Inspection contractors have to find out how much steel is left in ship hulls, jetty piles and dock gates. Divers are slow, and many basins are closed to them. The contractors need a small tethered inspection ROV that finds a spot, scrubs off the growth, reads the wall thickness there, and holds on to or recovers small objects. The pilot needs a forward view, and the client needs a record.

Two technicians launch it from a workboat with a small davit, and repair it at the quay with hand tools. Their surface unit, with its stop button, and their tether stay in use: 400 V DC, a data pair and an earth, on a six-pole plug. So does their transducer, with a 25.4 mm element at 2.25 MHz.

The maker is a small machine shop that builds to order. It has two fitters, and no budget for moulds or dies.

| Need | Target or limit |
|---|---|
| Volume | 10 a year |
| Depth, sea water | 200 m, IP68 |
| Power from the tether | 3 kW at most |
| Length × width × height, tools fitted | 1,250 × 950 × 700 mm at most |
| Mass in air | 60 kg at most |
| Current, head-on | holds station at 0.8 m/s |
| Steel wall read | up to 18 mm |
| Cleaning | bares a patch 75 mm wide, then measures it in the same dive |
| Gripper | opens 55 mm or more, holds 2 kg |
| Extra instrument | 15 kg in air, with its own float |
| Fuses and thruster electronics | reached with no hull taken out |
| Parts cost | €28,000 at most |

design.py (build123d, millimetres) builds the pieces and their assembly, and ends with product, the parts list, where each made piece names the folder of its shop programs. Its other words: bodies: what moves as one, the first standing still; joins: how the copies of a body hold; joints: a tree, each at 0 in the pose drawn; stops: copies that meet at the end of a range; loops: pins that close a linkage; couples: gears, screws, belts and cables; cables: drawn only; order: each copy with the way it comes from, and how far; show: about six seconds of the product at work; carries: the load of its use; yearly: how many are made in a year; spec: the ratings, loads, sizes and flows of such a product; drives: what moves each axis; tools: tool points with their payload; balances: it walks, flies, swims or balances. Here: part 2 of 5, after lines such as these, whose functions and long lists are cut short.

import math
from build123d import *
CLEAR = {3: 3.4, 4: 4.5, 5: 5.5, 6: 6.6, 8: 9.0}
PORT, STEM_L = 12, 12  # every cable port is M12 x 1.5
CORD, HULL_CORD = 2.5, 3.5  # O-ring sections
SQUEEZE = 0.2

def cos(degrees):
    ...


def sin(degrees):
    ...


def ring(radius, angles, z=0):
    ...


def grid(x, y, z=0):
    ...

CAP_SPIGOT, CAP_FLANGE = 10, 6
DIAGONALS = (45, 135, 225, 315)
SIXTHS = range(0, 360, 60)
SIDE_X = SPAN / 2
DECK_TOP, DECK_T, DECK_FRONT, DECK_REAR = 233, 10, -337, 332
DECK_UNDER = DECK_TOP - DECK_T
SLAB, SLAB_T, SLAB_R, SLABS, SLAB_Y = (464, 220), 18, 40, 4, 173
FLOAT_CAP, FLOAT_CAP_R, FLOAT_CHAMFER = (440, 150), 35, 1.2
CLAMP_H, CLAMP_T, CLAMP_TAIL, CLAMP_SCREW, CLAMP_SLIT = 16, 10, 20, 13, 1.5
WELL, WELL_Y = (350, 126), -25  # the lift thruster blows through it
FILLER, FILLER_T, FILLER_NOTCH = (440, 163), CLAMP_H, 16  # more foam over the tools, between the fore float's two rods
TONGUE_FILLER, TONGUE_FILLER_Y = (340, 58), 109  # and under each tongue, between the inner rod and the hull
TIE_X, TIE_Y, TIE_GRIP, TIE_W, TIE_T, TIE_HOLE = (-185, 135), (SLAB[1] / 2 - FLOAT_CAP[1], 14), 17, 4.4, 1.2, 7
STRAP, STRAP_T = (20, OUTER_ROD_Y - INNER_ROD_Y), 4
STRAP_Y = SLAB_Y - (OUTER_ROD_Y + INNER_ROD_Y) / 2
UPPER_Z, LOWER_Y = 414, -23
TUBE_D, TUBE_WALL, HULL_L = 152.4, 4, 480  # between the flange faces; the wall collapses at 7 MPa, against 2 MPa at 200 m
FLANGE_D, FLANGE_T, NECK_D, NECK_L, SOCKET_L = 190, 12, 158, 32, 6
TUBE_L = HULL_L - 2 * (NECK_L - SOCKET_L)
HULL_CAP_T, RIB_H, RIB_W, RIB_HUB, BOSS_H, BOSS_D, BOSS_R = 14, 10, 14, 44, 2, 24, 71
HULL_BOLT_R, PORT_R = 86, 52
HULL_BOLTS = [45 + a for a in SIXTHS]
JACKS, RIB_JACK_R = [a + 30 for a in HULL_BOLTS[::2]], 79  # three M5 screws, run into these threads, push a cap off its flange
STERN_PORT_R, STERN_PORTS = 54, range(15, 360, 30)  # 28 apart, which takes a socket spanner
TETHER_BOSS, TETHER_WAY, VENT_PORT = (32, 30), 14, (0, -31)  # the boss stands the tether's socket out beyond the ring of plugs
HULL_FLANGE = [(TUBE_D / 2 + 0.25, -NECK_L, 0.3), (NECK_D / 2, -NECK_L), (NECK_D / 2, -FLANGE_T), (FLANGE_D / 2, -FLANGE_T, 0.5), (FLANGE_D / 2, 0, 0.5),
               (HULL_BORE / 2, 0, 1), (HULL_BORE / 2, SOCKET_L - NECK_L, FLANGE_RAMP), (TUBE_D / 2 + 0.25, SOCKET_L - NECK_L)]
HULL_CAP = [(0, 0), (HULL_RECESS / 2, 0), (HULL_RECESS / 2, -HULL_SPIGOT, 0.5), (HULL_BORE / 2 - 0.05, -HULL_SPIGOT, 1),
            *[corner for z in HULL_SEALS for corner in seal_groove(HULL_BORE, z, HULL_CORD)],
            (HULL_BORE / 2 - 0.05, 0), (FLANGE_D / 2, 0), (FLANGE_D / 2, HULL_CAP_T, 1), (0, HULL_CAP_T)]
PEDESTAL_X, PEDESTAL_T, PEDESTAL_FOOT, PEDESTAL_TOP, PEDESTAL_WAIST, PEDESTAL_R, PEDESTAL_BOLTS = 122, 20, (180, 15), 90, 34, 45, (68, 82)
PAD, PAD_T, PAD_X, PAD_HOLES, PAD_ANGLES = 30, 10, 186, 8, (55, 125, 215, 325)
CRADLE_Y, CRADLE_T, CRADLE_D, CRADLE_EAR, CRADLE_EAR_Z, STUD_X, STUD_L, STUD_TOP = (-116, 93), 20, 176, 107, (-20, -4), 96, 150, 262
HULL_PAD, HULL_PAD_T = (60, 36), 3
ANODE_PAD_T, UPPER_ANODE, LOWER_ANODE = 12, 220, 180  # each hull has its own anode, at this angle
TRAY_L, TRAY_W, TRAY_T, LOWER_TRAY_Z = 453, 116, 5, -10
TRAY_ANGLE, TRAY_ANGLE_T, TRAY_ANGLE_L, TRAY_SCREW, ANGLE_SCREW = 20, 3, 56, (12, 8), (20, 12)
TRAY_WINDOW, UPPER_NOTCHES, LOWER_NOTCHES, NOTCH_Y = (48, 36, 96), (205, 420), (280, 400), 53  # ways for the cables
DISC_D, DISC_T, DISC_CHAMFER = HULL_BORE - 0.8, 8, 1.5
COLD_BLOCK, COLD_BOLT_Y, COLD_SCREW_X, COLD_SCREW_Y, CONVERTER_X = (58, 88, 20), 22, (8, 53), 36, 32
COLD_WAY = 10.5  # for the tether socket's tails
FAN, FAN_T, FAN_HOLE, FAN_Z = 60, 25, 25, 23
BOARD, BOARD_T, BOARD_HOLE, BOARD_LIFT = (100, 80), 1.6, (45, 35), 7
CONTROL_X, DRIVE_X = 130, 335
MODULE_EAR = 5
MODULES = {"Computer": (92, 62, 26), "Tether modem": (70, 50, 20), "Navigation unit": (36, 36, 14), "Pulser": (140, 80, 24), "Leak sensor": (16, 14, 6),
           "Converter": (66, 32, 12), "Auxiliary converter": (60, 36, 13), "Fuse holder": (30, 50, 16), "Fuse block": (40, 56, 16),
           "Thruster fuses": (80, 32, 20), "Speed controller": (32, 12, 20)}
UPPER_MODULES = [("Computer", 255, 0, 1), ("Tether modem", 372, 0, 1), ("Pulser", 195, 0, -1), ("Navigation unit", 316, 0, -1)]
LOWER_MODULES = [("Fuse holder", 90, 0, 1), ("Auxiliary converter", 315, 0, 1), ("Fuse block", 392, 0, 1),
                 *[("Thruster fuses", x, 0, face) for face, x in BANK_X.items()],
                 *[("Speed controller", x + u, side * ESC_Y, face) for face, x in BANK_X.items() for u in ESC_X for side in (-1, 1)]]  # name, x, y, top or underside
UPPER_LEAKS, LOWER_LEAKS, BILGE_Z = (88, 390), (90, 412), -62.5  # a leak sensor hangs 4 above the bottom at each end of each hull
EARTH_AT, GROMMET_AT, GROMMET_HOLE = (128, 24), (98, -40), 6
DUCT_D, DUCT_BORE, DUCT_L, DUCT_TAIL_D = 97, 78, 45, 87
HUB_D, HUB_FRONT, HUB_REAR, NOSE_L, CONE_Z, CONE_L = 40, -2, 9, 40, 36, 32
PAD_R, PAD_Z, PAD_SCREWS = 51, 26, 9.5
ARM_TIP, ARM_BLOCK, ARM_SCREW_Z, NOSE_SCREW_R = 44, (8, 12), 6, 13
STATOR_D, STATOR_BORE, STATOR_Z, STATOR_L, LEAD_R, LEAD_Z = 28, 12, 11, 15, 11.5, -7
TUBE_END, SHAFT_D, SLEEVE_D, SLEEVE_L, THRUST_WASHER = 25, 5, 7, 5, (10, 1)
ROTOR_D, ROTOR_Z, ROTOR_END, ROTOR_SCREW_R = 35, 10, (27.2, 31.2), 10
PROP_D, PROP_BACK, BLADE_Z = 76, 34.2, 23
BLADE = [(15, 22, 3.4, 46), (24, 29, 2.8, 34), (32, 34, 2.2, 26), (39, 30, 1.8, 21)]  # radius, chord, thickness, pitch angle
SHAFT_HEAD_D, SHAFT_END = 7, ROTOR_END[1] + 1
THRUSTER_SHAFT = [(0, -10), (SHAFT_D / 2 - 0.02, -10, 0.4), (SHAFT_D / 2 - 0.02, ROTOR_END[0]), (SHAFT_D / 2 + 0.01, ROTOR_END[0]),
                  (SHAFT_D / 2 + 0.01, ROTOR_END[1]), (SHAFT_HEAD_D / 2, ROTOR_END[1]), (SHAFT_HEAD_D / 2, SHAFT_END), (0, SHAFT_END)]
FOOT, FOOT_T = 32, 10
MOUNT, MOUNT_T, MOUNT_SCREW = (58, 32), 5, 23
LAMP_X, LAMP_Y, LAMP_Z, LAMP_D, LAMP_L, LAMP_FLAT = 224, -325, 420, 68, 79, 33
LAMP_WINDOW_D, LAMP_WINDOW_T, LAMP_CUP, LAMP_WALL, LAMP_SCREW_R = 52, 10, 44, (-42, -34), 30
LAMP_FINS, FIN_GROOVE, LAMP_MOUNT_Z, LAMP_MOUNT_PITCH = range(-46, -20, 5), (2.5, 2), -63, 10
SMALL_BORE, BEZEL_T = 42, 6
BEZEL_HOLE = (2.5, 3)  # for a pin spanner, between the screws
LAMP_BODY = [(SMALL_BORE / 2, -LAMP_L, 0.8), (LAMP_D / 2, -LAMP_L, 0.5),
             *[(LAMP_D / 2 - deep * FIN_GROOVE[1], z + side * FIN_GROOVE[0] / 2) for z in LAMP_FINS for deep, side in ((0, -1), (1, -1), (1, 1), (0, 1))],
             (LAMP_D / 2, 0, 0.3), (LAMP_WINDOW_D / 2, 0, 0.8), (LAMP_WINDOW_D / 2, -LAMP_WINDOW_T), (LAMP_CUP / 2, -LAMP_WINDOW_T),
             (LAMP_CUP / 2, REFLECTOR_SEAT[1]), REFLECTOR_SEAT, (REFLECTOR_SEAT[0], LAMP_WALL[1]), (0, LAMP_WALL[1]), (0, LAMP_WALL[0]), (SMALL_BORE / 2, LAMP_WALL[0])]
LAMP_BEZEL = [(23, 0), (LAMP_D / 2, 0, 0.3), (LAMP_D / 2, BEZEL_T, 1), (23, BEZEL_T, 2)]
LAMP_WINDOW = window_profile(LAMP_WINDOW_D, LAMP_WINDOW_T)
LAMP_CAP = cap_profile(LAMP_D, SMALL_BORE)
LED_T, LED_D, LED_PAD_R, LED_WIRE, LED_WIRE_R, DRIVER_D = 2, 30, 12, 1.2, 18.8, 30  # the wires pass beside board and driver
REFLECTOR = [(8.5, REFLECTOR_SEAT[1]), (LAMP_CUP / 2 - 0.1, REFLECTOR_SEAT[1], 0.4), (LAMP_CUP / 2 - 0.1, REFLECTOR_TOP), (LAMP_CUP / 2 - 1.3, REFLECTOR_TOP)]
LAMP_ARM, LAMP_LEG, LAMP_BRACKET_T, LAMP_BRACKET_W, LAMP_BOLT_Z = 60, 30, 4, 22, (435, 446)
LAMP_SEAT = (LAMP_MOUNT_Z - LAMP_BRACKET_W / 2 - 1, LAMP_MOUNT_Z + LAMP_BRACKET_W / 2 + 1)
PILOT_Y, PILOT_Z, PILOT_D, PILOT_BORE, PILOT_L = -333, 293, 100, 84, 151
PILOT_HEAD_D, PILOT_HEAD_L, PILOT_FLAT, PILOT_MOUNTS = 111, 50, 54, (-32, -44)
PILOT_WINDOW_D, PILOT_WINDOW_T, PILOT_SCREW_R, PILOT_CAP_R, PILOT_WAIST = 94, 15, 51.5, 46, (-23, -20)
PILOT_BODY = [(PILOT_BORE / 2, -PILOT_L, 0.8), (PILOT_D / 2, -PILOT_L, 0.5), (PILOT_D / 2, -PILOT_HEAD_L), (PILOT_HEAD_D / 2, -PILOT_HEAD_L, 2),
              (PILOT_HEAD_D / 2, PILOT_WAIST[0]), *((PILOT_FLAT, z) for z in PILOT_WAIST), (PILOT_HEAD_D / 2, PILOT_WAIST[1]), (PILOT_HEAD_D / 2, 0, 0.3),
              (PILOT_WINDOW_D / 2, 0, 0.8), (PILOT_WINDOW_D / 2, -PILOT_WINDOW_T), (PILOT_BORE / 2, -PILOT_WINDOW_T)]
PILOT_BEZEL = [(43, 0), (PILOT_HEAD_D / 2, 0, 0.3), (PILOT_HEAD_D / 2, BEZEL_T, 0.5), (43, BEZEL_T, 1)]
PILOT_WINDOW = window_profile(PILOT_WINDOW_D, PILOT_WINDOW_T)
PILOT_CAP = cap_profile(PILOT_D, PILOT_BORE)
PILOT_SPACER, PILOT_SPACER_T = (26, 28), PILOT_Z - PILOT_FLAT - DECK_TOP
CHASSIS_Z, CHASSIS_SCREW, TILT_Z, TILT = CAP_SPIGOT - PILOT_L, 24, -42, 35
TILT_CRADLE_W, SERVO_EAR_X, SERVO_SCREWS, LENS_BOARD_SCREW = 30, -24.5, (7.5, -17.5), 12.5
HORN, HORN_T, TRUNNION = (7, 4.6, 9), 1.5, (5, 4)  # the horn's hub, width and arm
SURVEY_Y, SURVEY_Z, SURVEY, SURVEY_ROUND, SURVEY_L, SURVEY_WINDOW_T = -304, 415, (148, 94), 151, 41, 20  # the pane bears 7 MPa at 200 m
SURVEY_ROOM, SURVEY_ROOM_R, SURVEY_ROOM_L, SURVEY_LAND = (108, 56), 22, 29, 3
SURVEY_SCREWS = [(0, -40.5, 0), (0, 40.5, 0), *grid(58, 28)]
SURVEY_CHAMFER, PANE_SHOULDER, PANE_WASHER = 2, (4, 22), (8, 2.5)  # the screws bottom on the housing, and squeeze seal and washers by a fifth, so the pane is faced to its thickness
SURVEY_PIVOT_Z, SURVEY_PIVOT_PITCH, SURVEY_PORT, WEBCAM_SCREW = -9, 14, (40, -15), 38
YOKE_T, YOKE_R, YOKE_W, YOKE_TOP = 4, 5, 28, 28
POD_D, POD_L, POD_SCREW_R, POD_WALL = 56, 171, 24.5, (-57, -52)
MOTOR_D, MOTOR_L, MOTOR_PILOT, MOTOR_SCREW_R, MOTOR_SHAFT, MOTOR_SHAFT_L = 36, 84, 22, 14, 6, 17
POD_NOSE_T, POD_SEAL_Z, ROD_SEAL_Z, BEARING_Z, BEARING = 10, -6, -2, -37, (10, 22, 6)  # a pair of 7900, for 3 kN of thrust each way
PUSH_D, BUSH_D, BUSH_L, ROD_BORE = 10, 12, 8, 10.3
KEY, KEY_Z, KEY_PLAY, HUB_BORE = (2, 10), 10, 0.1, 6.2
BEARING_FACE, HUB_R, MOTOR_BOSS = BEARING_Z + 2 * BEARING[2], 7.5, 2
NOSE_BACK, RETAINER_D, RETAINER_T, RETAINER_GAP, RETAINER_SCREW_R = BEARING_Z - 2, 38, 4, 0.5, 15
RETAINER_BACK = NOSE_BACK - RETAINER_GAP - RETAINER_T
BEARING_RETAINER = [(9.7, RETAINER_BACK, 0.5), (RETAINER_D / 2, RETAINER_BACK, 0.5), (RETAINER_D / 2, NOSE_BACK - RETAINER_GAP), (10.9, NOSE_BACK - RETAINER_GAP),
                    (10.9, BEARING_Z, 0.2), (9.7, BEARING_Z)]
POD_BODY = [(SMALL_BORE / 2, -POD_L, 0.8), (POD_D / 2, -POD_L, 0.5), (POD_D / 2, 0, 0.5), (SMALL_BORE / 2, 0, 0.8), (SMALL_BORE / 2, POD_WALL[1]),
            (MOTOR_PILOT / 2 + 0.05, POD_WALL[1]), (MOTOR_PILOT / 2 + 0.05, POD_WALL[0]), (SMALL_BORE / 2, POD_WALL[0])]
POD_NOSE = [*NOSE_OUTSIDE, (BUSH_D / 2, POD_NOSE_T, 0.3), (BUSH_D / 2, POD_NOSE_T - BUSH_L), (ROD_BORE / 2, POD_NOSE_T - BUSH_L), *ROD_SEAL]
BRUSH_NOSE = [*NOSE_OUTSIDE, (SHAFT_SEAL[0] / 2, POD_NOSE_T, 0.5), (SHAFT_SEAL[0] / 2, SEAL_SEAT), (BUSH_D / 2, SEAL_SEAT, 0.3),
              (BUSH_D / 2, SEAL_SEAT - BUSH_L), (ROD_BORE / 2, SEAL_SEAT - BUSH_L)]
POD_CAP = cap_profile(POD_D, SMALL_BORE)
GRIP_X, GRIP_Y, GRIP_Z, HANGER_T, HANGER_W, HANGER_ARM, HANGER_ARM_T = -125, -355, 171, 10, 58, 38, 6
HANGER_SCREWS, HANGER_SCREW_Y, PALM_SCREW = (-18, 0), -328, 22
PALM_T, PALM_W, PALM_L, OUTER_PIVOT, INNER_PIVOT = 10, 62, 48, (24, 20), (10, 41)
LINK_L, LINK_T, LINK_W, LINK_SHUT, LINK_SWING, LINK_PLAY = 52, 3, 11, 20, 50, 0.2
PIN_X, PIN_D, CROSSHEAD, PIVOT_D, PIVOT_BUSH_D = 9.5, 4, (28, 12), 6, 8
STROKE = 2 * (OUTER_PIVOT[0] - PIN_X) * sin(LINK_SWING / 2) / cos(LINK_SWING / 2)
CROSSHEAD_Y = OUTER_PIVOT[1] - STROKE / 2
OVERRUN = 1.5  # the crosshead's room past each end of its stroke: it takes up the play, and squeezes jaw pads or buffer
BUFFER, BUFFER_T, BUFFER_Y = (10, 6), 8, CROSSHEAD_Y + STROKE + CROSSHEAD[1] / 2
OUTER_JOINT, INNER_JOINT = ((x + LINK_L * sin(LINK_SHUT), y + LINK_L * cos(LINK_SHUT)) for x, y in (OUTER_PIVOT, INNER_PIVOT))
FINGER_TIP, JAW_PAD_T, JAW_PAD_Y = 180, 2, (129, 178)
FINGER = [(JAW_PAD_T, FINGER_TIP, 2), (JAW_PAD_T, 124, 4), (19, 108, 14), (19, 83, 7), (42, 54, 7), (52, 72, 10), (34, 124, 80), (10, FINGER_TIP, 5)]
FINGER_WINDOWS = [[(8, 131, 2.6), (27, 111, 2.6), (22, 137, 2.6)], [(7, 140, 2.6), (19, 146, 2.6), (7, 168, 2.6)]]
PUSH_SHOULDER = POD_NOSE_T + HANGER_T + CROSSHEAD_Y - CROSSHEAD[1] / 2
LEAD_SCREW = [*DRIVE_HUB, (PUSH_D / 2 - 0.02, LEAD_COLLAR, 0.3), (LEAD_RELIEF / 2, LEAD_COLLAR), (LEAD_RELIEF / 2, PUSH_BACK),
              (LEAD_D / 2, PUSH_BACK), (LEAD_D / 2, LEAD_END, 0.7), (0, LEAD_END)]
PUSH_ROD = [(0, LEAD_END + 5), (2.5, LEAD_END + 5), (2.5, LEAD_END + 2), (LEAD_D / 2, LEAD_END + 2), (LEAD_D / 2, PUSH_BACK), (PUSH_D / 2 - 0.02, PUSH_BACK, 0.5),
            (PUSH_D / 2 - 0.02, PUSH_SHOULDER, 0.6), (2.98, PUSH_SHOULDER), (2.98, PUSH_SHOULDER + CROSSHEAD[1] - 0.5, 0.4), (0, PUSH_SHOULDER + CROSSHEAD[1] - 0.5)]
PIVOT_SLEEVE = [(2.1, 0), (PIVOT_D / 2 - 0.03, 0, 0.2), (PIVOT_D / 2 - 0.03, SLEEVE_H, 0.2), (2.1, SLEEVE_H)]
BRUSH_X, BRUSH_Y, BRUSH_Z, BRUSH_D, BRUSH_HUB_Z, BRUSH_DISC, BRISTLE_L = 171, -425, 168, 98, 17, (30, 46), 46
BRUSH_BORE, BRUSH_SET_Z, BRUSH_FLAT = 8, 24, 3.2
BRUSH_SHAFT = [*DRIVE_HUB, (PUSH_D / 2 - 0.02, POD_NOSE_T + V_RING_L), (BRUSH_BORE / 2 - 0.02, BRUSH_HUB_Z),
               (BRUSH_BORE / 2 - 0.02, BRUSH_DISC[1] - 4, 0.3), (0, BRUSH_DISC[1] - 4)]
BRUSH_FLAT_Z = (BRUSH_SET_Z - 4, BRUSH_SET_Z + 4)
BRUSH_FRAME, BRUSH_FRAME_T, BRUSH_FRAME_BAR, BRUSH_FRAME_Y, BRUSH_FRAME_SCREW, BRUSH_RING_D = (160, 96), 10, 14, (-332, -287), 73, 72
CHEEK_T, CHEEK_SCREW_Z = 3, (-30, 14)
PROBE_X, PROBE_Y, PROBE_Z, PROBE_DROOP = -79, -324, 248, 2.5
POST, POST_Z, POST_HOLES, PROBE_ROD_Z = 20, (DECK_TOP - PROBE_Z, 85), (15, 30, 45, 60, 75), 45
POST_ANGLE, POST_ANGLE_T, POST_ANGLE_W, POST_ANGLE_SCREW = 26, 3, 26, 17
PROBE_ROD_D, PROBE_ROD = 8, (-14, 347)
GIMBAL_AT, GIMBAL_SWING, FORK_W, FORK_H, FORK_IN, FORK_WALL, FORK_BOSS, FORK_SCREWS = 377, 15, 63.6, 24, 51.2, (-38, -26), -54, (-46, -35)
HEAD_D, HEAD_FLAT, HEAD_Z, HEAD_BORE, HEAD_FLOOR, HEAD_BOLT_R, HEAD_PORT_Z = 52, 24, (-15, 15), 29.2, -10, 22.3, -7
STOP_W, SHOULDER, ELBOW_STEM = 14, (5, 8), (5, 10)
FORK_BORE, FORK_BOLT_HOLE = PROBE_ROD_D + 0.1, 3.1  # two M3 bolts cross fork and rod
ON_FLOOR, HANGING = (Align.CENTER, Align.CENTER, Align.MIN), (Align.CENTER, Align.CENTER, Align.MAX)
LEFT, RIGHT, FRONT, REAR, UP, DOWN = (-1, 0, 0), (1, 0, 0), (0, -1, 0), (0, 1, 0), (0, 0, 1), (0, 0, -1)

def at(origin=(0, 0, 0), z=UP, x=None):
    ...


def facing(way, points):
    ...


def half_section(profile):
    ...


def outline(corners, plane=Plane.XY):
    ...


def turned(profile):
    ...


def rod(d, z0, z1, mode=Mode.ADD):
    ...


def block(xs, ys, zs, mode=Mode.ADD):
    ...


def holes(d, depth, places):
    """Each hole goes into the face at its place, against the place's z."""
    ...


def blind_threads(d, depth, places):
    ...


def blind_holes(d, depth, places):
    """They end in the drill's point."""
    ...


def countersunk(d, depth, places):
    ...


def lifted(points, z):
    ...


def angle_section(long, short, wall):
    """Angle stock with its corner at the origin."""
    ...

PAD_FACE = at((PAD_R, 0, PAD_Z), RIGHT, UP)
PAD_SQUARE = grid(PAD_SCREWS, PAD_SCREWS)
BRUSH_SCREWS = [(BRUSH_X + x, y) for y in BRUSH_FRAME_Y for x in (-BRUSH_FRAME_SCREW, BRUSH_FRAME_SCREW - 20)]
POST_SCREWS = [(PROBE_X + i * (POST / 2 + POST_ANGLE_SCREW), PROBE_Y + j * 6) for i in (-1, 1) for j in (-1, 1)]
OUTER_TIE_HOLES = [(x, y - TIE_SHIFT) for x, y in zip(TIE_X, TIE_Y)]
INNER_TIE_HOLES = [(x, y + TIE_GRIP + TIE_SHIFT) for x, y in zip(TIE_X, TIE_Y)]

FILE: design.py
def make_float_filler():
    """It lies on the rack straps, and is notched round their clamps."""
    with BuildPart() as filler:
        with BuildSketch():
            with Locations((0, STRAP_Y)):
                RectangleRounded(*FILLER, FLOAT_CAP_R)
                with Locations(*[(x, end * STRAP[1] / 2) for x in TIE_X for end in (-1, 1)]):
                    SlotOverall(2 * CLAMP_TAIL + 6, FILLER_NOTCH, rotation=90, mode=Mode.SUBTRACT)
            with Locations((0, WELL_Y)):
                Circle(WELL[1] / 2, mode=Mode.SUBTRACT)
        extrude(amount=FILLER_T)
        holes(TIE_HOLE, FILLER_T, lifted(OUTER_TIE_HOLES + INNER_TIE_HOLES, FILLER_T))
    return filler.part


def make_tongue_filler():
    with BuildPart() as filler:
        with BuildSketch():
            RectangleRounded(*TONGUE_FILLER, 8)
        extrude(amount=FILLER_T)
    return filler.part


def make_float_cap():
    """A horseshoe round the well."""
    with BuildPart() as cap:
        with BuildSketch() as plan:
            with Locations((0, (SLAB[1] - FLOAT_CAP[1]) / 2)):
                RectangleRounded(*FLOAT_CAP, FLOAT_CAP_R)
            with Locations((0, WELL_Y)):
                Ellipse(WELL[0] / 2, WELL[1] / 2, rotation=180, mode=Mode.SUBTRACT)
            fillet(plan.vertices().group_by(Axis.Y)[0].sort_by(lambda corner: abs(corner.X))[:2], 5)
        extrude(amount=SLAB_T)
        holes(TIE_HOLE, SLAB_T, lifted(INNER_TIE_HOLES, SLAB_T))
    return cap.part


STRAP_SCREWS = [(0, STRAP_Y + end * (STRAP[1] / 2 - CLAMP_SCREW)) for end in (-1, 1)]


def make_rack_strap():
    """Screwed under the clamps on two tie rods; the float is lashed to it"""
    with BuildPart() as strap:
        with BuildSketch():
            with Locations((0, STRAP_Y)):
                RectangleRounded(*STRAP, 4)
            with Locations(*[(0, y) for _, y in OUTER_TIE_HOLES + INNER_TIE_HOLES]):
                Circle(TIE_HOLE / 2, mode=Mode.SUBTRACT)
        extrude(amount=STRAP_T)
        holes(CLEAR[4], STRAP_T, lifted(STRAP_SCREWS, STRAP_T))
    return strap.part


# ================================================================ Pressure hulls


def make_hull_tube():
    with BuildPart() as tube:
        rod(TUBE_D, -TUBE_L / 2, TUBE_L / 2)
        rod(TUBE_D - 2 * TUBE_WALL, -TUBE_L / 2, TUBE_L / 2, Mode.SUBTRACT)
    return tube.part


def make_hull_flange():
    with BuildPart() as flange:
        revolve(half_section(HULL_FLANGE), Axis.Z)
        holes(CLEAR[5], FLANGE_T, ring(HULL_BOLT_R, HULL_BOLTS))
    return flange.part


def make_pedestal():
    height = UPPER_Z - DECK_TOP
    with BuildPart() as leg:
        with BuildSketch():
            Rectangle(*PEDESTAL_FOOT, align=(Align.CENTER, Align.MIN))
            Rectangle(PEDESTAL_WAIST + 2 * PEDESTAL_R, PEDESTAL_FOOT[1] + PEDESTAL_R, align=(Align.CENTER, Align.MIN))
            Rectangle(PEDESTAL_TOP, height, align=(Align.CENTER, Align.MIN))
            with Locations(*[(end * (PEDESTAL_WAIST / 2 + PEDESTAL_R), PEDESTAL_FOOT[1] + PEDESTAL_R) for end in (-1, 1)]):
                Circle(PEDESTAL_R, mode=Mode.SUBTRACT)
            with Locations((0, height)):
                Circle(TUBE_D / 2, mode=Mode.SUBTRACT)
        extrude(amount=PEDESTAL_T)
        holes(CLEAR[5], PEDESTAL_FOOT[1], facing(REAR, [(end * x, PEDESTAL_FOOT[1], PEDESTAL_T / 2) for x in PEDESTAL_BOLTS for end in (-1, 1)]))
    return leg.part


def make_payload_pad():
    with BuildPart() as pad:
        Box(PAD, PAD, PAD_T, align=ON_FLOOR)
        blind_threads(4, 6.5, grid(PAD_HOLES, PAD_HOLES, PAD_T))
    return pad.part


def make_anode_pad():
    """Its face and thread are left bare"""
    with BuildPart() as pad:
        Box(PAD, PAD, ANODE_PAD_T, align=ON_FLOOR)
        blind_threads(5, 7.5, [(0, 0, ANODE_PAD_T)])
    return pad.part


def angle_screws(tray_z):
    """Where a tray angle is screwed to its cap or disc."""
    return [(end * ANGLE_SCREW[0], tray_z - TRAY_T / 2 - ANGLE_SCREW[1], 0) for end in (-1, 1)]


def rib_outline():
    with BuildSketch() as ribs:
        Circle(RIB_HUB / 2)
        for angle in HULL_BOLTS[:3]:
            RectangleRounded(2 * HULL_BOLT_R, RIB_W, 3, rotation=angle + 30)
        fillet([corner for corner in ribs.vertices() if Vector(corner).length < RIB_HUB], 6.5)
    return ribs.sketch


def make_ribbed_cap():
    with BuildPart() as cap:
        revolve(half_section(HULL_CAP), Axis.Z)
        extrude(rib_outline().moved(Pos(0, 0, HULL_CAP_T)), RIB_H)
        holes(CLEAR[5], HULL_CAP_T, ring(HULL_BOLT_R, HULL_BOLTS, HULL_CAP_T))
        holes(PORT, HULL_CAP_T, ring(PORT_R, HULL_BOLTS, HULL_CAP_T))
        holes(5, HULL_CAP_T + RIB_H, ring(RIB_JACK_R, JACKS, HULL_CAP_T + RIB_H))
        blind_threads(4, 9, facing(DOWN, angle_screws(0)))
    return cap.part


def make_nose_cap():
    with BuildPart() as cap:
        revolve(half_section(HULL_CAP), Axis.Z)
        with BuildSketch(Plane.XY.offset(HULL_CAP_T)):
            with PolarLocations(BOSS_R, 10):
                Circle(BOSS_D / 2)
        extrude(amount=BOSS_H)
        holes(5, HULL_CAP_T, ring(HULL_BOLT_R, HULL_BOLTS + JACKS, HULL_CAP_T))
    return cap.part


TETHER_SEAT = HULL_CAP_T + TETHER_BOSS[1]
SHELF = LOWER_TRAY_Z + TRAY_T / 2
COLD_BOLTS = [(end * COLD_BOLT_Y, SHELF + COLD_BLOCK[2] / 2) for end in (-1, 1)]
COLD_SCREWS = [(x, end * COLD_SCREW_Y) for x in COLD_SCREW_X for end in (-1, 1)]
CONVERTER_Z = {1: SHELF + COLD_BLOCK[2], -1: SHELF - TRAY_T}  # one on the cold block, one under it on the tray


def make_stern_cap():
    with BuildPart() as cap:
        revolve(half_section(HULL_CAP), Axis.Z)
        holes(CLEAR[5], HULL_CAP_T, ring(HULL_BOLT_R, HULL_BOLTS, HULL_CAP_T))
        holes(5, HULL_CAP_T, ring(HULL_BOLT_R, JACKS, HULL_CAP_T))
        rod(TETHER_BOSS[0], HULL_CAP_T, TETHER_SEAT)
        rod(TETHER_WAY, 0, TETHER_BOSS[1], Mode.SUBTRACT)
        holes(PORT, HULL_CAP_T, lifted(ring(STERN_PORT_R, STERN_PORTS) + [VENT_PORT], HULL_CAP_T) + [(0, 0, TETHER_SEAT)])
        blind_threads(5, 8.3, facing(DOWN, lifted(COLD_BOLTS, 0)))
    return cap.part


def make_hull_cradle():
    low, high = CRADLE_EAR_Z
    with BuildPart() as cradle:
        with BuildSketch() as side:
            Circle(CRADLE_D / 2)
            with Locations((0, (low + high) / 2)):
                RectangleRounded(2 * CRADLE_EAR, high - low, 3)
            Circle(TUBE_D / 2, mode=Mode.SUBTRACT)
            with Locations((0, high)):
                Rectangle(2 * CRADLE_D, CRADLE_D, align=(Align.CENTER, Align.MIN), mode=Mode.SUBTRACT)
            fillet([corner for corner in side.vertices() if abs(corner.Y - low) < 0.01 and abs(corner.X) < CRADLE_D / 2], 3.5)
        extrude(amount=CRADLE_T)
        seats = facing(FRONT, [(end * STUD_X, low, CRADLE_T / 2) for end in (-1, 1)])
        holes(CLEAR[6], high - low, seats)
    return cradle.part


def make_hull_pad():
    with BuildPart() as pad:
        with BuildSketch():
            RectangleRounded(*HULL_PAD, 4)
        extrude(amount=HULL_PAD_T)
    return pad.part


def module_screws(name, x, y):
    return [(x + end * (MODULES[name][0] / 2 + MODULE_EAR), y) for end in (-1, 1)]


def board_posts(x):
    return [(x + u, v) for u, v, _ in grid(*BOARD_HOLE)]


TRAY_SCREWS = [(x, end * TRAY_SCREW[1]) for x in (TRAY_SCREW[0], TRAY_L - TRAY_SCREW[0]) for end in (-1, 1)]


CONVERTER_SCREWS = [(CONVERTER_X, y) for y, _ in module_screws("Converter", 0, 0)]  # the converters lie across


def tray_blank(modules, leaks, board_x, notches):
    with BuildPart() as tray:
        with BuildSketch():
            with Locations((TRAY_L / 2, 0)):
                RectangleRounded(TRAY_L - 2, TRAY_W, 4)
            with Locations(*[(x, end * TRAY_W / 2) for x in notches for end in (-1, 1)]):
                RectangleRounded(22, 22, 6, mode=Mode.SUBTRACT)
        extrude(amount=TRAY_T)
        units = [unit[:3] for unit in modules] + [("Leak sensor", x, 0) for x in leaks]
        holes(3, TRAY_T, lifted([point for unit in units for point in module_screws(*unit)], TRAY_T))
        holes(4, TRAY_T, lifted(TRAY_SCREWS[2:], TRAY_T))
        holes(4.2, TRAY_T, lifted(board_posts(board_x), TRAY_T))
    return tray.part


def make_upper_tray():
    with BuildPart() as tray:
        add(tray_blank(UPPER_MODULES, UPPER_LEAKS, CONTROL_X, UPPER_NOTCHES))
        with BuildSketch():
            with Locations((TRAY_WINDOW[0], 0)):
                RectangleRounded(*TRAY_WINDOW[1:], 8)
        extrude(amount=TRAY_T, mode=Mode.SUBTRACT)
        holes(4, TRAY_T, lifted(TRAY_SCREWS[:2], TRAY_T))
    return tray.part


def make_lower_tray():
    """Its root is as narrow as the cold block, to pass between the sockets' tails."""
    with BuildPart() as tray:
        add(tray_blank(LOWER_MODULES, LOWER_LEAKS, DRIVE_X, LOWER_NOTCHES))
        with BuildSketch():
            with Locations(*[(0, end * (COLD_BLOCK[1] / 2 + 20)) for end in (-1, 1)]):
                RectangleRounded(2 * COLD_BLOCK[0] + 16, 40, 8)
        extrude(amount=TRAY_T, mode=Mode.SUBTRACT)
        holes(3, TRAY_T, lifted(CONVERTER_SCREWS, TRAY_T))
        holes(4, TRAY_T, [(*EARTH_AT, TRAY_T)])
        holes(CLEAR[4], TRAY_T, lifted(COLD_SCREWS, TRAY_T))
        holes(GROMMET_HOLE, TRAY_T, [(*GROMMET_AT, TRAY_T)])
    return tray.part


def make_cold_block():
    """Bolted to the stern cap on thermal paste, it carries the tray, and leads the converters' heat to the sea: 0.35 K/W, or 35 K at 3 kW"""
    length, width, height = COLD_BLOCK
    with BuildPart() as cold:
        block((0, length), (-width / 2, width / 2), (0, height))
        holes(CLEAR[5], length, facing(RIGHT, [(length, y, z - SHELF) for y, z in COLD_BOLTS]))
        holes(COLD_WAY, length, [at((length, 0, -SHELF), RIGHT)])
        blind_threads(4, 8.5, facing(DOWN, lifted(COLD_SCREWS, 0)))
        blind_threads(3, 5.5, lifted(CONVERTER_SCREWS, height))
    return cold.part


def make_tray_angle():
    with BuildPart() as angle:
        extrude(angle_section(TRAY_ANGLE, TRAY_ANGLE, TRAY_ANGLE_T), TRAY_ANGLE_L / 2, both=True)
        holes(CLEAR[4], TRAY_ANGLE_T, facing(REAR, [(TRAY_SCREW[0], TRAY_ANGLE_T, end * TRAY_SCREW[1]) for end in (-1, 1)]))
        holes(CLEAR[4], TRAY_ANGLE_T, facing(RIGHT, [(TRAY_ANGLE_T, ANGLE_SCREW[1], end * ANGLE_SCREW[0]) for end in (-1, 1)]))
    return angle.part


FAN_SCREWS = [(end * FAN_HOLE, FAN_Z - FAN_HOLE) for end in (-1, 1)]


def make_tray_disc():
    """Carries the tray's far end in the bore of the far flange, and the fan. It is of acetal, to slide through the seal bore without a scratch."""
    low = LOWER_TRAY_Z - TRAY_T / 2 - TRAY_ANGLE
    with BuildPart() as disc:
        with BuildSketch() as face:
            Circle(DISC_D / 2)
            Circle(DISC_D / 2 - 8, mode=Mode.SUBTRACT)
            with Locations((0, 4)):
                for width, height in ((FAN + 4, 4 - low), (DISC_D - 10, 14), (30, DISC_D / 2)):
                    Rectangle(width, height, align=(Align.CENTER, Align.MAX))
            fillet([corner for window in face.face().inner_wires() for corner in window.vertices() if abs(corner.X) > 1], 3.5)
        extrude(amount=DISC_T)
        chamfer(disc.faces().sort_by(Axis.Z)[-1].outer_wire().edges(), DISC_CHAMFER)
        holes(4, DISC_T, lifted(angle_screws(0) + angle_screws(LOWER_TRAY_Z) + FAN_SCREWS, DISC_T))
    return disc.part


def bare_board():
    with BuildPart() as board:
        Box(*BOARD, BOARD_T, align=ON_FLOOR)
        holes(3.2, BOARD_T, grid(*BOARD_HOLE, BOARD_T))
    return board.part


def make_control_board():
    return bare_board()


def make_drive_board():
    return bare_board()


# ================================================================ Thruster


def ogive(d, base, tip, straight, point):
    """Half section of a cone whose flank leaves the cylinder smoothly; point is the slope at its tip."""
    way = math.copysign(1, tip - base)
    with BuildSketch(Plane.XZ) as cone:
        with BuildLine():
            Polyline((0, tip), (0, base), (d / 2, base), (d / 2, base + way * straight))
            Spline((d / 2, base + way * straight), (0, tip), tangents=[(0, way), (-1, way * point)], tangent_scalars=[1.1, 0.9])
        make_face()
    return cone.sketch


ARM_SCREWS = [Rot(0, 0, a) * at((DUCT_D / 2 - 2, 0, ARM_SCREW_Z), RIGHT) for a in (0, 90, 180, 270)]
NOSE_SCREWS = [(0, end * NOSE_SCREW_R, HUB_FRONT - 3) for end in (-1, 1)]


def make_duct():
    """The tail cone and its four struts are printed in one with the nozzle"""
    with BuildPart() as duct:
        with BuildSketch(Plane.XZ):
            add(outline([(DUCT_BORE / 2, DUCT_L), (DUCT_BORE / 2, 9, 14), (43.5, 0, 1.5), (DUCT_D / 2, 0, 2.5), (DUCT_D / 2, 20, 60), (DUCT_TAIL_D / 2 + 1, DUCT_L, 1.5)]))
        revolve(axis=Axis.Z)
        with BuildSketch(Plane(PAD_FACE)):
            RectangleRounded(FOOT - 2, FOOT - 2, 5)
        extrude(amount=-(PAD_R - DUCT_BORE / 2 - 0.5))
        revolve(ogive(HUB_D, CONE_Z, CONE_Z + CONE_L, 7, 0.75), Axis.Z)
        with BuildSketch(Plane.XY.offset(CONE_Z + 1)):
            for angle in (45, 135):
                Rectangle(DUCT_BORE + 3, 2.6, rotation=angle)
        extrude(amount=DUCT_L - CONE_Z - 1.5)
        revolve(half_section([(0, CONE_Z), (HUB_D / 2 - 2.5, CONE_Z), (HUB_D / 2 - 2.5, CONE_Z + 9), (10, CONE_Z + 20), (0, CONE_Z + 26)]), Axis.Z, mode=Mode.SUBTRACT)
        with BuildSketch():
            for angle in (0, 90):
                Rectangle(2 * ARM_TIP + 0.2, ARM_BLOCK[0] + 0.6, rotation=angle)
        extrude(amount=ARM_BLOCK[1], mode=Mode.SUBTRACT)
        holes(3.2, 6, ARM_SCREWS)
        holes(6.2, 5, [screw * Pos(0, 0, 5) for screw in ARM_SCREWS])
        holes(4, 7, [PAD_FACE * Pos(point) for point in PAD_SQUARE])
    return duct.part


def make_thruster_base():
    with BuildPart() as base:
        revolve(half_section([(SLEEVE_D / 2, HUB_FRONT), (HUB_D / 2, HUB_FRONT), (HUB_D / 2, HUB_REAR), (HUB_D / 2 - 2.5, HUB_REAR), (HUB_D / 2 - 2.5, 7),
                              (7, 7), (7, STATOR_Z), (STATOR_BORE / 2 - 0.13, STATOR_Z), (STATOR_BORE / 2 - 0.13, TUBE_END, 0.4), (SLEEVE_D / 2, TUBE_END)]), Axis.Z)
        for angle in (0, 90, 180, 270):
            for radius, z, chord in ((HUB_D / 2 - 1, 3.4, 10.4), (DUCT_BORE / 2 - 1, 7, 9)):
                with BuildSketch(Plane(Rot(0, 0, angle) * at((radius, 0, z), RIGHT, UP))):
                    Ellipse(chord / 2, 1.9)
            loft()
            with Locations(Rot(0, 0, angle)):
                block((DUCT_BORE / 2 - 1.5, ARM_TIP), (-ARM_BLOCK[0] / 2, ARM_BLOCK[0] / 2), (1.5, ARM_BLOCK[1]))
        holes(2.4, 10.5, ARM_SCREWS)
        holes(2.4, 8, facing(DOWN, lifted(NOSE_SCREWS, HUB_FRONT)))
        holes(6.6, 12, [(LEAD_R, 0, HUB_REAR)])
    return base.part


def make_thruster_nose():
    with BuildPart() as nose:
        revolve(ogive(HUB_D, HUB_FRONT, HUB_FRONT - NOSE_L, 16, 0), Axis.Z)
        revolve(half_section([(0, HUB_FRONT), (8, HUB_FRONT), (8, HUB_FRONT - 28), (0, HUB_FRONT - 34)]), Axis.Z, mode=Mode.SUBTRACT)
        block((0, HUB_D), (-3.6, 3.6), (HUB_FRONT, LEAD_Z - 4), Mode.SUBTRACT)
        holes(3.2, 3, lifted(NOSE_SCREWS, HUB_FRONT))
        holes(6.4, NOSE_L, NOSE_SCREWS)
    return nose.part


def blade():
    with BuildPart() as foil:
        for radius, chord, thick, pitch in BLADE:
            with BuildSketch(Plane((radius, 0, BLADE_Z), (0, -cos(pitch), sin(pitch)), RIGHT)):
                Ellipse(chord / 2, thick / 2)
        loft()
        with Locations(Rot(0, 0, 180)):
            rod(PROP_D, 0, DUCT_L, Mode.INTERSECT)
    return foil.part


def make_left_propeller():
    with BuildPart() as prop:
        with Locations(Rot(0, 0, 60)):
            rod(HUB_D, ROTOR_Z, PROP_BACK)
        with PolarLocations(0, 3):
            add(blade())
        rod(ROTOR_D + 0.5, ROTOR_Z, ROTOR_END[1], Mode.SUBTRACT)
        rod(SHAFT_HEAD_D + 1, ROTOR_END[1], SHAFT_END + 0.3, Mode.SUBTRACT)
        countersunk(3, PROP_BACK - ROTOR_END[1], ring(ROTOR_SCREW_R, (0, 180), PROP_BACK))
    return prop.part


def make_right_propeller():
    with BuildPart() as prop:
        add(make_left_propeller())
        mirror(about=Plane.XZ, mode=Mode.REPLACE)
    return prop.part


def make_thruster_shaft():
    return turned(THRUSTER_SHAFT)


def make_thruster_foot():
    with BuildPart() as foot:
        with BuildSketch():
            RectangleRounded(FOOT, FOOT, 6)
        extrude(amount=FOOT_T)
        holes(CLEAR[3], FOOT_T, lifted(PAD_SQUARE, FOOT_T))
    return foot.part


def make_thruster_mount():
    with BuildPart() as mount:
        with BuildSketch():
            RectangleRounded(MOUNT[1], MOUNT[0], 8)
        extrude(amount=MOUNT_T)
        countersunk(3, MOUNT_T, lifted(PAD_SQUARE, MOUNT_T))
        holes(4, MOUNT_T, [(0, end * MOUNT_SCREW, MOUNT_T) for end in (-1, 1)])
    return mount.part


# ================================================================ Lamps and cameras


def end_cap(profile, screw_r):
    with BuildPart() as cap:
        revolve(half_section(profile), Axis.Z)
        holes(CLEAR[3], CAP_FLANGE, ring(screw_r, DIAGONALS, CAP_FLANGE))
    return cap.part


def bezel(profile, screw_r, angles):
    with BuildPart() as rim:
        revolve(half_section(profile), Axis.Z)
        countersunk(3, BEZEL_T, ring(screw_r, angles, BEZEL_T))
    return rim.part

LAMP_TOP_SCREWS = facing(REAR, [(0, LAMP_FLAT, LAMP_MOUNT_Z + end * LAMP_MOUNT_PITCH / 2) for end in (-1, 1)])
LAMP_BEZEL_SCREWS, PILOT_BEZEL_SCREWS = (0, 90, 180, 270), [30 + a for a in SIXTHS]


def make_lamp_body():
    with BuildPart() as body:
        revolve(half_section(LAMP_BODY), Axis.Z)
        block((-LAMP_D, LAMP_D), (LAMP_FLAT, LAMP_D), LAMP_SEAT, Mode.SUBTRACT)
        blind_threads(4, 7.5, LAMP_TOP_SCREWS)
        blind_threads(3, 7.5, ring(LAMP_SCREW_R, LAMP_BEZEL_SCREWS) + facing(DOWN, ring(LAMP_SCREW_R - 2, DIAGONALS, -LAMP_L)))
        holes(3.2, LAMP_WALL[1] - LAMP_WALL[0], ring(LED_WIRE_R, (0, 180), LAMP_WALL[1]))
    return body.part


def make_lamp_bezel():
    with BuildPart() as rim:
        add(bezel(LAMP_BEZEL, LAMP_SCREW_R, LAMP_BEZEL_SCREWS))
        blind_holes(*BEZEL_HOLE, ring(LAMP_SCREW_R, DIAGONALS, BEZEL_T))
    return rim.part


def make_lamp_window():
    return turned(LAMP_WINDOW)


def make_reflector():
    return turned(REFLECTOR)


def make_lamp_cap():
    return end_cap(LAMP_CAP, LAMP_SCREW_R - 2)


def make_lamp_bracket():
    """x runs inboard over the lamp, y down the side plate."""
    top = LAMP_Z + LAMP_FLAT + LAMP_BRACKET_T
    with BuildPart() as bracket:
        extrude(angle_section(LAMP_ARM, LAMP_LEG, LAMP_BRACKET_T), LAMP_BRACKET_W / 2, both=True)
        holes(CLEAR[4], LAMP_BRACKET_T, facing(FRONT, [(SIDE_X - LAMP_X, 0, end * LAMP_MOUNT_PITCH / 2) for end in (-1, 1)]))
        holes(4, LAMP_BRACKET_T, facing(LEFT, [(0, top - z, 0) for z in LAMP_BOLT_Z]))
    return bracket.part


def make_pilot_body():
    with BuildPart() as body:
        revolve(half_section(PILOT_BODY), Axis.Z)
        for side in (-1, 1):
            block((-PILOT_D, PILOT_D), (side * PILOT_FLAT, side * PILOT_D), (-PILOT_HEAD_L, PILOT_WAIST[0] + 1), Mode.SUBTRACT)
            blind_threads(5, 7.2, facing((0, side, 0), [(0, side * PILOT_FLAT, z) for z in PILOT_MOUNTS]))
        blind_threads(3, 7.5, ring(PILOT_SCREW_R, PILOT_BEZEL_SCREWS) + facing(DOWN, ring(PILOT_CAP_R, DIAGONALS, -PILOT_L)))
    return body.part


def make_pilot_bezel():
    return bezel(PILOT_BEZEL, PILOT_SCREW_R, PILOT_BEZEL_SCREWS)


def make_pilot_window():
    return turned(PILOT_WINDOW)


def make_pilot_cap():
    with BuildPart() as cap:
        add(end_cap(PILOT_CAP, PILOT_CAP_R))
        blind_threads(3, 7.5, facing(DOWN, [(0, end * CHASSIS_SCREW, -CAP_SPIGOT) for end in (-1, 1)]))
    return cap.part


def make_pilot_spacer():
    with BuildPart() as spacer:
        with BuildSketch():
            RectangleRounded(*PILOT_SPACER, 4)
        extrude(amount=PILOT_SPACER_T)
        holes(CLEAR[5], PILOT_SPACER_T, [(0, end * (PILOT_MOUNTS[0] - PILOT_MOUNTS[1]) / 2, PILOT_SPACER_T) for end in (-1, 1)])
    return spacer.part


def make_camera_chassis():
    """Stands on the rear cap; its front ring steadies it in the bore."""
    servo_arm, pivot_arm = (SERVO_EAR_X, SERVO_EAR_X + 5), (TILT_CRADLE_W / 2 + 0.5, TILT_CRADLE_W / 2 + 4.5)
    with BuildPart() as chassis:
        rod(62, CHASSIS_Z, CHASSIS_Z + 4)
        rod(18, CHASSIS_Z, CHASSIS_Z + 4, Mode.SUBTRACT)
        rod(PILOT_BORE - 0.6, -24, -19)
        rod(PILOT_BORE - 11, -24, -19, Mode.SUBTRACT)
        for arm, side in ((servo_arm, -1), (pivot_arm, 1)):
            block(arm, (-10, 10), (CHASSIS_Z, -24))
            block((arm[side < 0], side * 39), (-10, 10), (-28, -23))
        block(servo_arm, (-4.8, 4.8), (TILT_Z - 15.3, TILT_Z + 5.3), Mode.SUBTRACT)
        holes(1.7, 5, facing(LEFT, [(SERVO_EAR_X, 0, TILT_Z + z) for z in SERVO_SCREWS]))
        holes(TRUNNION[0] + 0.5, 4, [at((pivot_arm[1], 0, TILT_Z), RIGHT)])
        holes(CLEAR[3], 4, [(0, end * CHASSIS_SCREW, CHASSIS_Z + 4) for end in (-1, 1)])
    return chassis.part


def horn_outline(play=0):
    with BuildSketch(Plane.YZ.offset(-TILT_CRADLE_W / 2)) as horn:
        Circle(HORN[0] / 2 + play)
        SlotCenterPoint((0, -HORN[2] / 2), (0, 0), HORN[1] + 2 * play)
    return horn.sketch


def make_camera_cradle():
    """The tilt axis is x. One cheek has a pocket for the servo's horn, the other a trunnion."""
    with BuildPart() as cradle:
        with BuildSketch(Plane.YZ):
            Circle(6)
            Polygon((-6, 0), (-16, -9), (-16, -14), (16, -14), (16, -9), (6, 0))
        extrude(amount=TILT_CRADLE_W / 2, both=True)
        block((-10.2, 10.2), (-20, 20), (-9, 20), Mode.SUBTRACT)
        extrude(horn_outline(0.15), HORN_T, mode=Mode.SUBTRACT)
        with Locations(at((TILT_CRADLE_W / 2, 0, 0), RIGHT)):
            rod(TRUNNION[0], 0, TRUNNION[1])
        holes(1.7, 5, [(0, end * LENS_BOARD_SCREW, -9) for end in (-1, 1)])
        holes(6, 5, [(0, 0, -9)])
    return cradle.part


def survey_outline():
    with BuildSketch() as face:
        Circle(SURVEY_ROUND / 2)
        Rectangle(*SURVEY, mode=Mode.INTERSECT)
        fillet(face.vertices(), 12)
    return face.sketch


def survey_room(grown=0):
    with BuildSketch() as room:
        RectangleRounded(SURVEY_ROOM[0] + 2 * grown, SURVEY_ROOM[1] + 2 * grown, SURVEY_ROOM_R + grown)
    return room.sketch


SURVEY_PIVOTS = [at((side * SURVEY[0] / 2, end * SURVEY_PIVOT_PITCH / 2, SURVEY_PIVOT_Z), (side, 0, 0)) for side in (-1, 1) for end in (-1, 1)]
SURVEY_GROOVE = (3.4, CORD * (1 - SQUEEZE))


def make_survey_housing():
    with BuildPart() as housing:
        extrude(survey_outline(), -SURVEY_L)
        extrude(survey_room(), -SURVEY_ROOM_L, mode=Mode.SUBTRACT)
        extrude(survey_room(SURVEY_LAND + SURVEY_GROOVE[0]) - survey_room(SURVEY_LAND), -SURVEY_GROOVE[1], mode=Mode.SUBTRACT)
        blind_threads(3, 7, SURVEY_SCREWS)
        blind_threads(4, 10, SURVEY_PIVOTS)
        blind_threads(3, 5, [(end * WEBCAM_SCREW, 0, -SURVEY_ROOM_L) for end in (-1, 1)])
        holes(PORT, SURVEY_L - SURVEY_ROOM_L, [(*SURVEY_PORT, -SURVEY_ROOM_L)])
    return housing.part


def make_survey_window():
    with BuildPart() as window:
        extrude(survey_outline(), SURVEY_WINDOW_T)
        chamfer(window.edges().group_by(Axis.Z)[-1], SURVEY_CHAMFER)
        holes(PANE_SHOULDER[0] + 0.5, SURVEY_WINDOW_T, lifted(SURVEY_SCREWS, SURVEY_WINDOW_T))
    return window.part


YOKE_AXIS = SURVEY_Z - PILOT_Z - PILOT_FLAT
YOKE_BASE_SCREWS = [z - SURVEY_PIVOT_Z - (PILOT_Y - SURVEY_Y) for z in PILOT_MOUNTS]


def make_survey_yoke():
    """Stands on the pilot camera; y is up, z forward from the survey camera's screws."""
    inner, outer, top = SURVEY[0] / 2, SURVEY[0] / 2 + YOKE_T, YOKE_AXIS + YOKE_TOP
    front = outline([(-outer, top), (-outer, 0, YOKE_R + YOKE_T), (outer, 0, YOKE_R + YOKE_T), (outer, top),
                     (inner, top), (inner, YOKE_T, YOKE_R), (-inner, YOKE_T, YOKE_R), (-inner, top)])
    with BuildPart() as yoke:
        extrude(front, YOKE_W / 2, both=True)
        holes(CLEAR[5], YOKE_T, facing(FRONT, [(0, 0, z) for z in YOKE_BASE_SCREWS]))
        holes(CLEAR[4], YOKE_T, [at((side * outer, YOKE_AXIS + end * SURVEY_PIVOT_PITCH / 2, 0), (side, 0, 0)) for side in (-1, 1) for end in (-1, 1)])
    return yoke.part


# ================================================================ Motor pods, gripper and brush

KEY_SLOT_END = POD_WALL[0] + KEY_Z + KEY[1] / 2 + 2


def make_pod_body():
    with BuildPart() as body:
        revolve(half_section(POD_BODY), Axis.Z)
        blind_threads(3, 8, ring(POD_SCREW_R, DIAGONALS) + facing(DOWN, ring(POD_SCREW_R, DIAGONALS, -POD_L)))
        holes(CLEAR[3], POD_WALL[1] - POD_WALL[0], ring(MOTOR_SCREW_R, DIAGONALS, POD_WALL[1]))
    return body.part


def nose_of(profile):
    with BuildPart() as nose:
        revolve(half_section(profile), Axis.Z)
        holes(CLEAR[3], POD_NOSE_T, ring(POD_SCREW_R, DIAGONALS, POD_NOSE_T))
        blind_threads(3, 7.5, facing(DOWN, ring(RETAINER_SCREW_R, DIAGONALS, NOSE_BACK)))
    return nose.part


def make_pod_nose():
    return nose_of(POD_NOSE)


def make_brush_nose():
    return nose_of(BRUSH_NOSE)


def make_pod_cap():
    return end_cap(POD_CAP, POD_SCREW_R)


def make_bearing_retainer():
    """Clamps the outer rings of the matched pair against the nose's shoulder, which preloads them; its flange stands clear of the nose at any tolerance."""
    with BuildPart() as retainer:
        revolve(half_section(BEARING_RETAINER), Axis.Z)
        holes(CLEAR[3], RETAINER_T, ring(RETAINER_SCREW_R, DIAGONALS, RETAINER_BACK + RETAINER_T))
    return retainer.part


def keyed_shaft(profile):
    """The keyway is a slot through the hub's wall, open toward the motor."""
    with BuildPart() as shaft:
        revolve(half_section(profile), Axis.Z)
        with BuildSketch(Plane.YZ):
            with Locations((0, POD_WALL[0])):
                SlotOverall(2 * (KEY_SLOT_END - POD_WALL[0]), KEY[0] + KEY_PLAY, rotation=90)
        extrude(amount=HUB_R, mode=Mode.SUBTRACT)
    return shaft.part


def make_lead_screw():
    return keyed_shaft(LEAD_SCREW)


def make_push_rod():
    with BuildPart() as push:
        revolve(half_section(PUSH_ROD), Axis.Z)
        holes(3, 10, [at((0, 5, PUSH_SHOULDER + CROSSHEAD[1] / 2), REAR)])
    return push.part


def make_brush_shaft():
    with BuildPart() as shaft:
        add(keyed_shaft(BRUSH_SHAFT))
        block((BRUSH_FLAT, PUSH_D), (-PUSH_D, PUSH_D), BRUSH_FLAT_Z, Mode.SUBTRACT)
    return shaft.part


def make_gripper_hanger():
    """z forward from its front face, y up from the pod's axis."""
    top = DECK_UNDER - GRIP_Z
    with BuildPart() as hanger:
        with BuildSketch():
            Circle(HANGER_W / 2)
            Rectangle(HANGER_W, top, align=(Align.CENTER, Align.MIN))
        extrude(amount=-HANGER_T)
        block((-HANGER_W / 2, HANGER_W / 2), (top - HANGER_ARM_T, top), (-HANGER_ARM, 0))
        holes(PUSH_D + 1, HANGER_T, [(0, 0, 0)])
        holes(CLEAR[3], HANGER_T, ring(POD_SCREW_R, DIAGONALS))
        countersunk(5, HANGER_T, facing(DOWN, [(end * PALM_SCREW, 0, -HANGER_T) for end in (-1, 1)]))
        holes(5, HANGER_ARM_T, facing(REAR, [(x, top, GRIP_Y - HANGER_SCREW_Y) for x in HANGER_SCREWS]))
    return hanger.part


def make_palm():
    """The crosshead slides in its window. The buffer in the window's front stops it when open, and the jaws when shut."""
    back, front, half = CROSSHEAD_Y - CROSSHEAD[1] / 2 - OVERRUN, BUFFER_Y + OVERRUN, CROSSHEAD[0] / 2 + 0.1
    edge, pocket, floor = PALM_W / 2, BUFFER[0] / 2 + 0.1, BUFFER_Y + BUFFER[1]
    with BuildPart() as palm:
        with BuildSketch():
            add(outline([(-edge, 0), (edge, 0), (edge, 28, 12), (15, PALM_L, 7), (-15, PALM_L, 7), (-edge, 28, 12)]))
            add(outline([(-half, back, 2.2), (half, back, 2.2), (half, front, 2.2), (pocket, front, 1), (pocket, floor, 2.2),
                         (-pocket, floor, 2.2), (-pocket, front, 1), (-half, front, 2.2)]), mode=Mode.SUBTRACT)
            Rectangle(PUSH_D + 1, 2 * back + 2, mode=Mode.SUBTRACT)
        extrude(amount=PALM_T)
        holes(PIVOT_BUSH_D, PALM_T, [(side * x, y, PALM_T) for x, y in (OUTER_PIVOT, INNER_PIVOT) for side in (-1, 1)])
        blind_threads(5, 11.5, facing(FRONT, [(side * PALM_SCREW, 0, PALM_T / 2) for side in (-1, 1)]))
    return palm.part


def make_buffer():
    """Takes the motor's momentum at the open end, at about 400 N/mm"""
    with BuildPart() as buffer:
        with BuildSketch():
            RectangleRounded(*BUFFER, 2.2)
        extrude(amount=BUFFER_T)
    return buffer.part


def make_crosshead():
    with BuildPart() as head:
        with BuildSketch():
            RectangleRounded(*CROSSHEAD, 2.6)
        extrude(amount=PALM_T)
        holes(6, CROSSHEAD[1], [at((0, CROSSHEAD[1] / 2, PALM_T / 2), REAR)])
        holes(PIN_D, PALM_T, [(side * PIN_X, 0, PALM_T) for side in (-1, 1)])
        holes(3, PALM_T, [(0, 0, PALM_T)])
    return head.part


def make_inner_link():
    with BuildPart() as link:
        with BuildSketch():
            SlotCenterPoint((LINK_L / 2, 0), (0, 0), LINK_W)
        extrude(amount=LINK_T)
        holes(4.1, LINK_T, [(0, 0, LINK_T), (LINK_L, 0, LINK_T)])
    return link.part


CRANK_ANGLE = 90 + LINK_SHUT + LINK_SWING / 2
CRANK_SLOT = (OUTER_PIVOT[0] - PIN_X - 0.3, math.hypot(OUTER_PIVOT[0] - PIN_X, STROKE / 2 + OVERRUN) + 0.3)


def make_outer_link():
    """A bell crank: the crosshead's pin runs in the slot of its short arm."""
    with BuildPart() as link:
        with BuildSketch():
            SlotCenterPoint((LINK_L / 2, 0), (0, 0), LINK_W)
            with Locations(Rot(0, 0, CRANK_ANGLE)):
                SlotCenterPoint((CRANK_SLOT[1] / 2, 0), (0, 0), LINK_W)
                SlotCenterPoint((sum(CRANK_SLOT) / 2, 0), (CRANK_SLOT[0], 0), PIN_D + 0.3, mode=Mode.SUBTRACT)
        extrude(amount=LINK_T)
        holes(4.1, LINK_T, [(0, 0, LINK_T), (LINK_L, 0, LINK_T)])
    return link.part


def make_finger():
    with BuildPart() as finger:
        with BuildSketch():
            add(outline(FINGER))
            for window in FINGER_WINDOWS:
                add(outline(window), mode=Mode.SUBTRACT)
        extrude(amount=PALM_T)
        holes(PIVOT_BUSH_D, PALM_T, lifted([OUTER_JOINT, INNER_JOINT], PALM_T))
    return finger.part


def make_jaw_pad():
    with BuildPart() as pad:
        with BuildSketch():
            RectangleRounded(JAW_PAD_Y[1] - JAW_PAD_Y[0], PALM_T, 1)
        extrude(amount=JAW_PAD_T)
    return pad.part


def make_pivot_sleeve():
    return turned(PIVOT_SLEEVE)


BRUSH_FRAME_TOP = DECK_UNDER - BRUSH_Z
BRUSH_FRAME_LOW = BRUSH_FRAME_TOP - BRUSH_FRAME[1]


def make_brush_frame():
    """The pod's axis is the origin, y is up."""
    middle = (0, (BRUSH_FRAME_TOP + BRUSH_FRAME_LOW) / 2)
    with BuildPart() as frame:
        with BuildSketch():
            with Locations(middle):
                RectangleRounded(*BRUSH_FRAME, 2)
                RectangleRounded(BRUSH_FRAME[0] - 2 * BRUSH_FRAME_BAR, BRUSH_FRAME[1] - 2 * BRUSH_FRAME_BAR, 5, mode=Mode.SUBTRACT)
            Circle(BRUSH_RING_D / 2)
            with Locations((0, -0.3)):  # the set screw pushes the pod up against the ring
                Circle(POD_D / 2 + 0.3, mode=Mode.SUBTRACT)
        extrude(amount=BRUSH_FRAME_T)
        z = BRUSH_FRAME_T / 2
        blind_threads(5, 9, facing(REAR, [(x - BRUSH_X, BRUSH_FRAME_TOP, z) for x, _ in BRUSH_SCREWS[:2]]))
        holes(6, -BRUSH_FRAME_LOW, [at((0, BRUSH_FRAME_LOW, z), FRONT)])
        blind_threads(4, 9, [at((side * BRUSH_FRAME[0] / 2, y, z), (side, 0, 0)) for side in (-1, 1) for y in CHEEK_SCREW_Z])
    return frame.part


def make_frame_cheek():
    pitch = BRUSH_FRAME_Y[1] - BRUSH_FRAME_Y[0]
    with BuildPart() as cheek:
        with BuildSketch():
            with Locations((0, (BRUSH_FRAME_TOP + BRUSH_FRAME_LOW) / 2)):
                RectangleRounded(pitch + BRUSH_FRAME_T, BRUSH_FRAME[1] - 1, 2)
                RectangleRounded(pitch - 20, BRUSH_FRAME[1] - 36, 8, mode=Mode.SUBTRACT)
        extrude(amount=CHEEK_T)
        holes(CLEAR[4], CHEEK_T, [(end * pitch / 2, y, CHEEK_T) for end in (-1, 1) for y in CHEEK_SCREW_Z])
    return cheek.part


# ================================================================ Thickness probe


def aimed(z):
    """The rod's frame in one of the post's holes."""
    return Pos(0, 0, z) * Rot(PROBE_DROOP, 0, 0)


def make_probe_post():
    """It stands flat on the deck; each of its holes takes the rod, and has a thread for the pinch screw."""
    with BuildPart() as post:
        block((-POST / 2, POST / 2), (-POST / 2, POST / 2), POST_Z)
        holes(PROBE_ROD_D + 0.1, 2 * POST, [aimed(z) * at((0, -POST, 0), FRONT) for z in POST_HOLES])
        holes(CLEAR[5], POST, [at((-POST / 2, 0, 0), LEFT)])
        holes(5, POST / 2, facing(LEFT, [(-POST / 2, 0, z) for z in POST_HOLES]))
    return post.part


def make_post_angle():
    with BuildPart() as angle:
        extrude(angle_section(POST_ANGLE, POST_ANGLE, POST_ANGLE_T), POST_ANGLE_W / 2, both=True)
        holes(CLEAR[4], POST_ANGLE_T, facing(REAR, [(POST_ANGLE_SCREW, POST_ANGLE_T, y - PROBE_Y) for _, y in POST_SCREWS[:2]]))
        holes(CLEAR[5], POST_ANGLE_T, [at((POST_ANGLE_T, PROBE_Z - DECK_TOP, 0), RIGHT)])
    return angle.part


def make_probe_rod():
    with BuildPart() as bar:
        rod(PROBE_ROD_D, *PROBE_ROD)
        holes(FORK_BOLT_HOLE, PROBE_ROD_D, facing(REAR, [(0, PROBE_ROD_D / 2, GIMBAL_AT + z) for z in FORK_SCREWS]))
    return bar.part


def make_probe_fork():
    """The back of the head comes to rest on one flank or the other of the ridge between the arms."""
    ridge = HEAD_Z[0] / cos(GIMBAL_SWING)
    eaves = ridge - FORK_H / 2 * sin(GIMBAL_SWING) / cos(GIMBAL_SWING)
    stop = outline([(-FORK_H / 2, FORK_WALL[1]), (FORK_H / 2, FORK_WALL[1]), (FORK_H / 2, eaves), (0, ridge), (-FORK_H / 2, eaves)], Plane.YZ)
    with BuildPart() as fork:
        with BuildSketch(Plane.YZ):
            Circle(FORK_H / 2)
            with Locations((0, FORK_WALL[0] / 2)):
                Rectangle(FORK_H, -FORK_WALL[0])
        extrude(amount=FORK_W / 2, both=True)
        extrude(outline([(-FORK_IN / 2, FORK_WALL[1], 4), (FORK_IN / 2, FORK_WALL[1], 4), (FORK_IN / 2, FORK_H), (-FORK_IN / 2, FORK_H)], Plane.XZ), FORK_H, both=True, mode=Mode.SUBTRACT)
        extrude(outline([(-9, FORK_BOSS, 3), (9, FORK_BOSS, 3), (13, FORK_WALL[0]), (-13, FORK_WALL[0])], Plane.XZ), FORK_H / 2, both=True)
        blind_holes(FORK_BORE, PROBE_ROD[1] - GIMBAL_AT - FORK_BOSS, [at((0, 0, FORK_BOSS), DOWN)])
        holes(FORK_BOLT_HOLE, FORK_H, facing(REAR, [(0, FORK_H / 2, z) for z in FORK_SCREWS]))
        holes(SHOULDER[0] + 0.3, FORK_W, [at((FORK_W / 2, 0, 0), RIGHT)])
        extrude(stop, STOP_W / 2, both=True)
    return fork.part


HEAD_BOLTS = (52, 128, 232, 308)
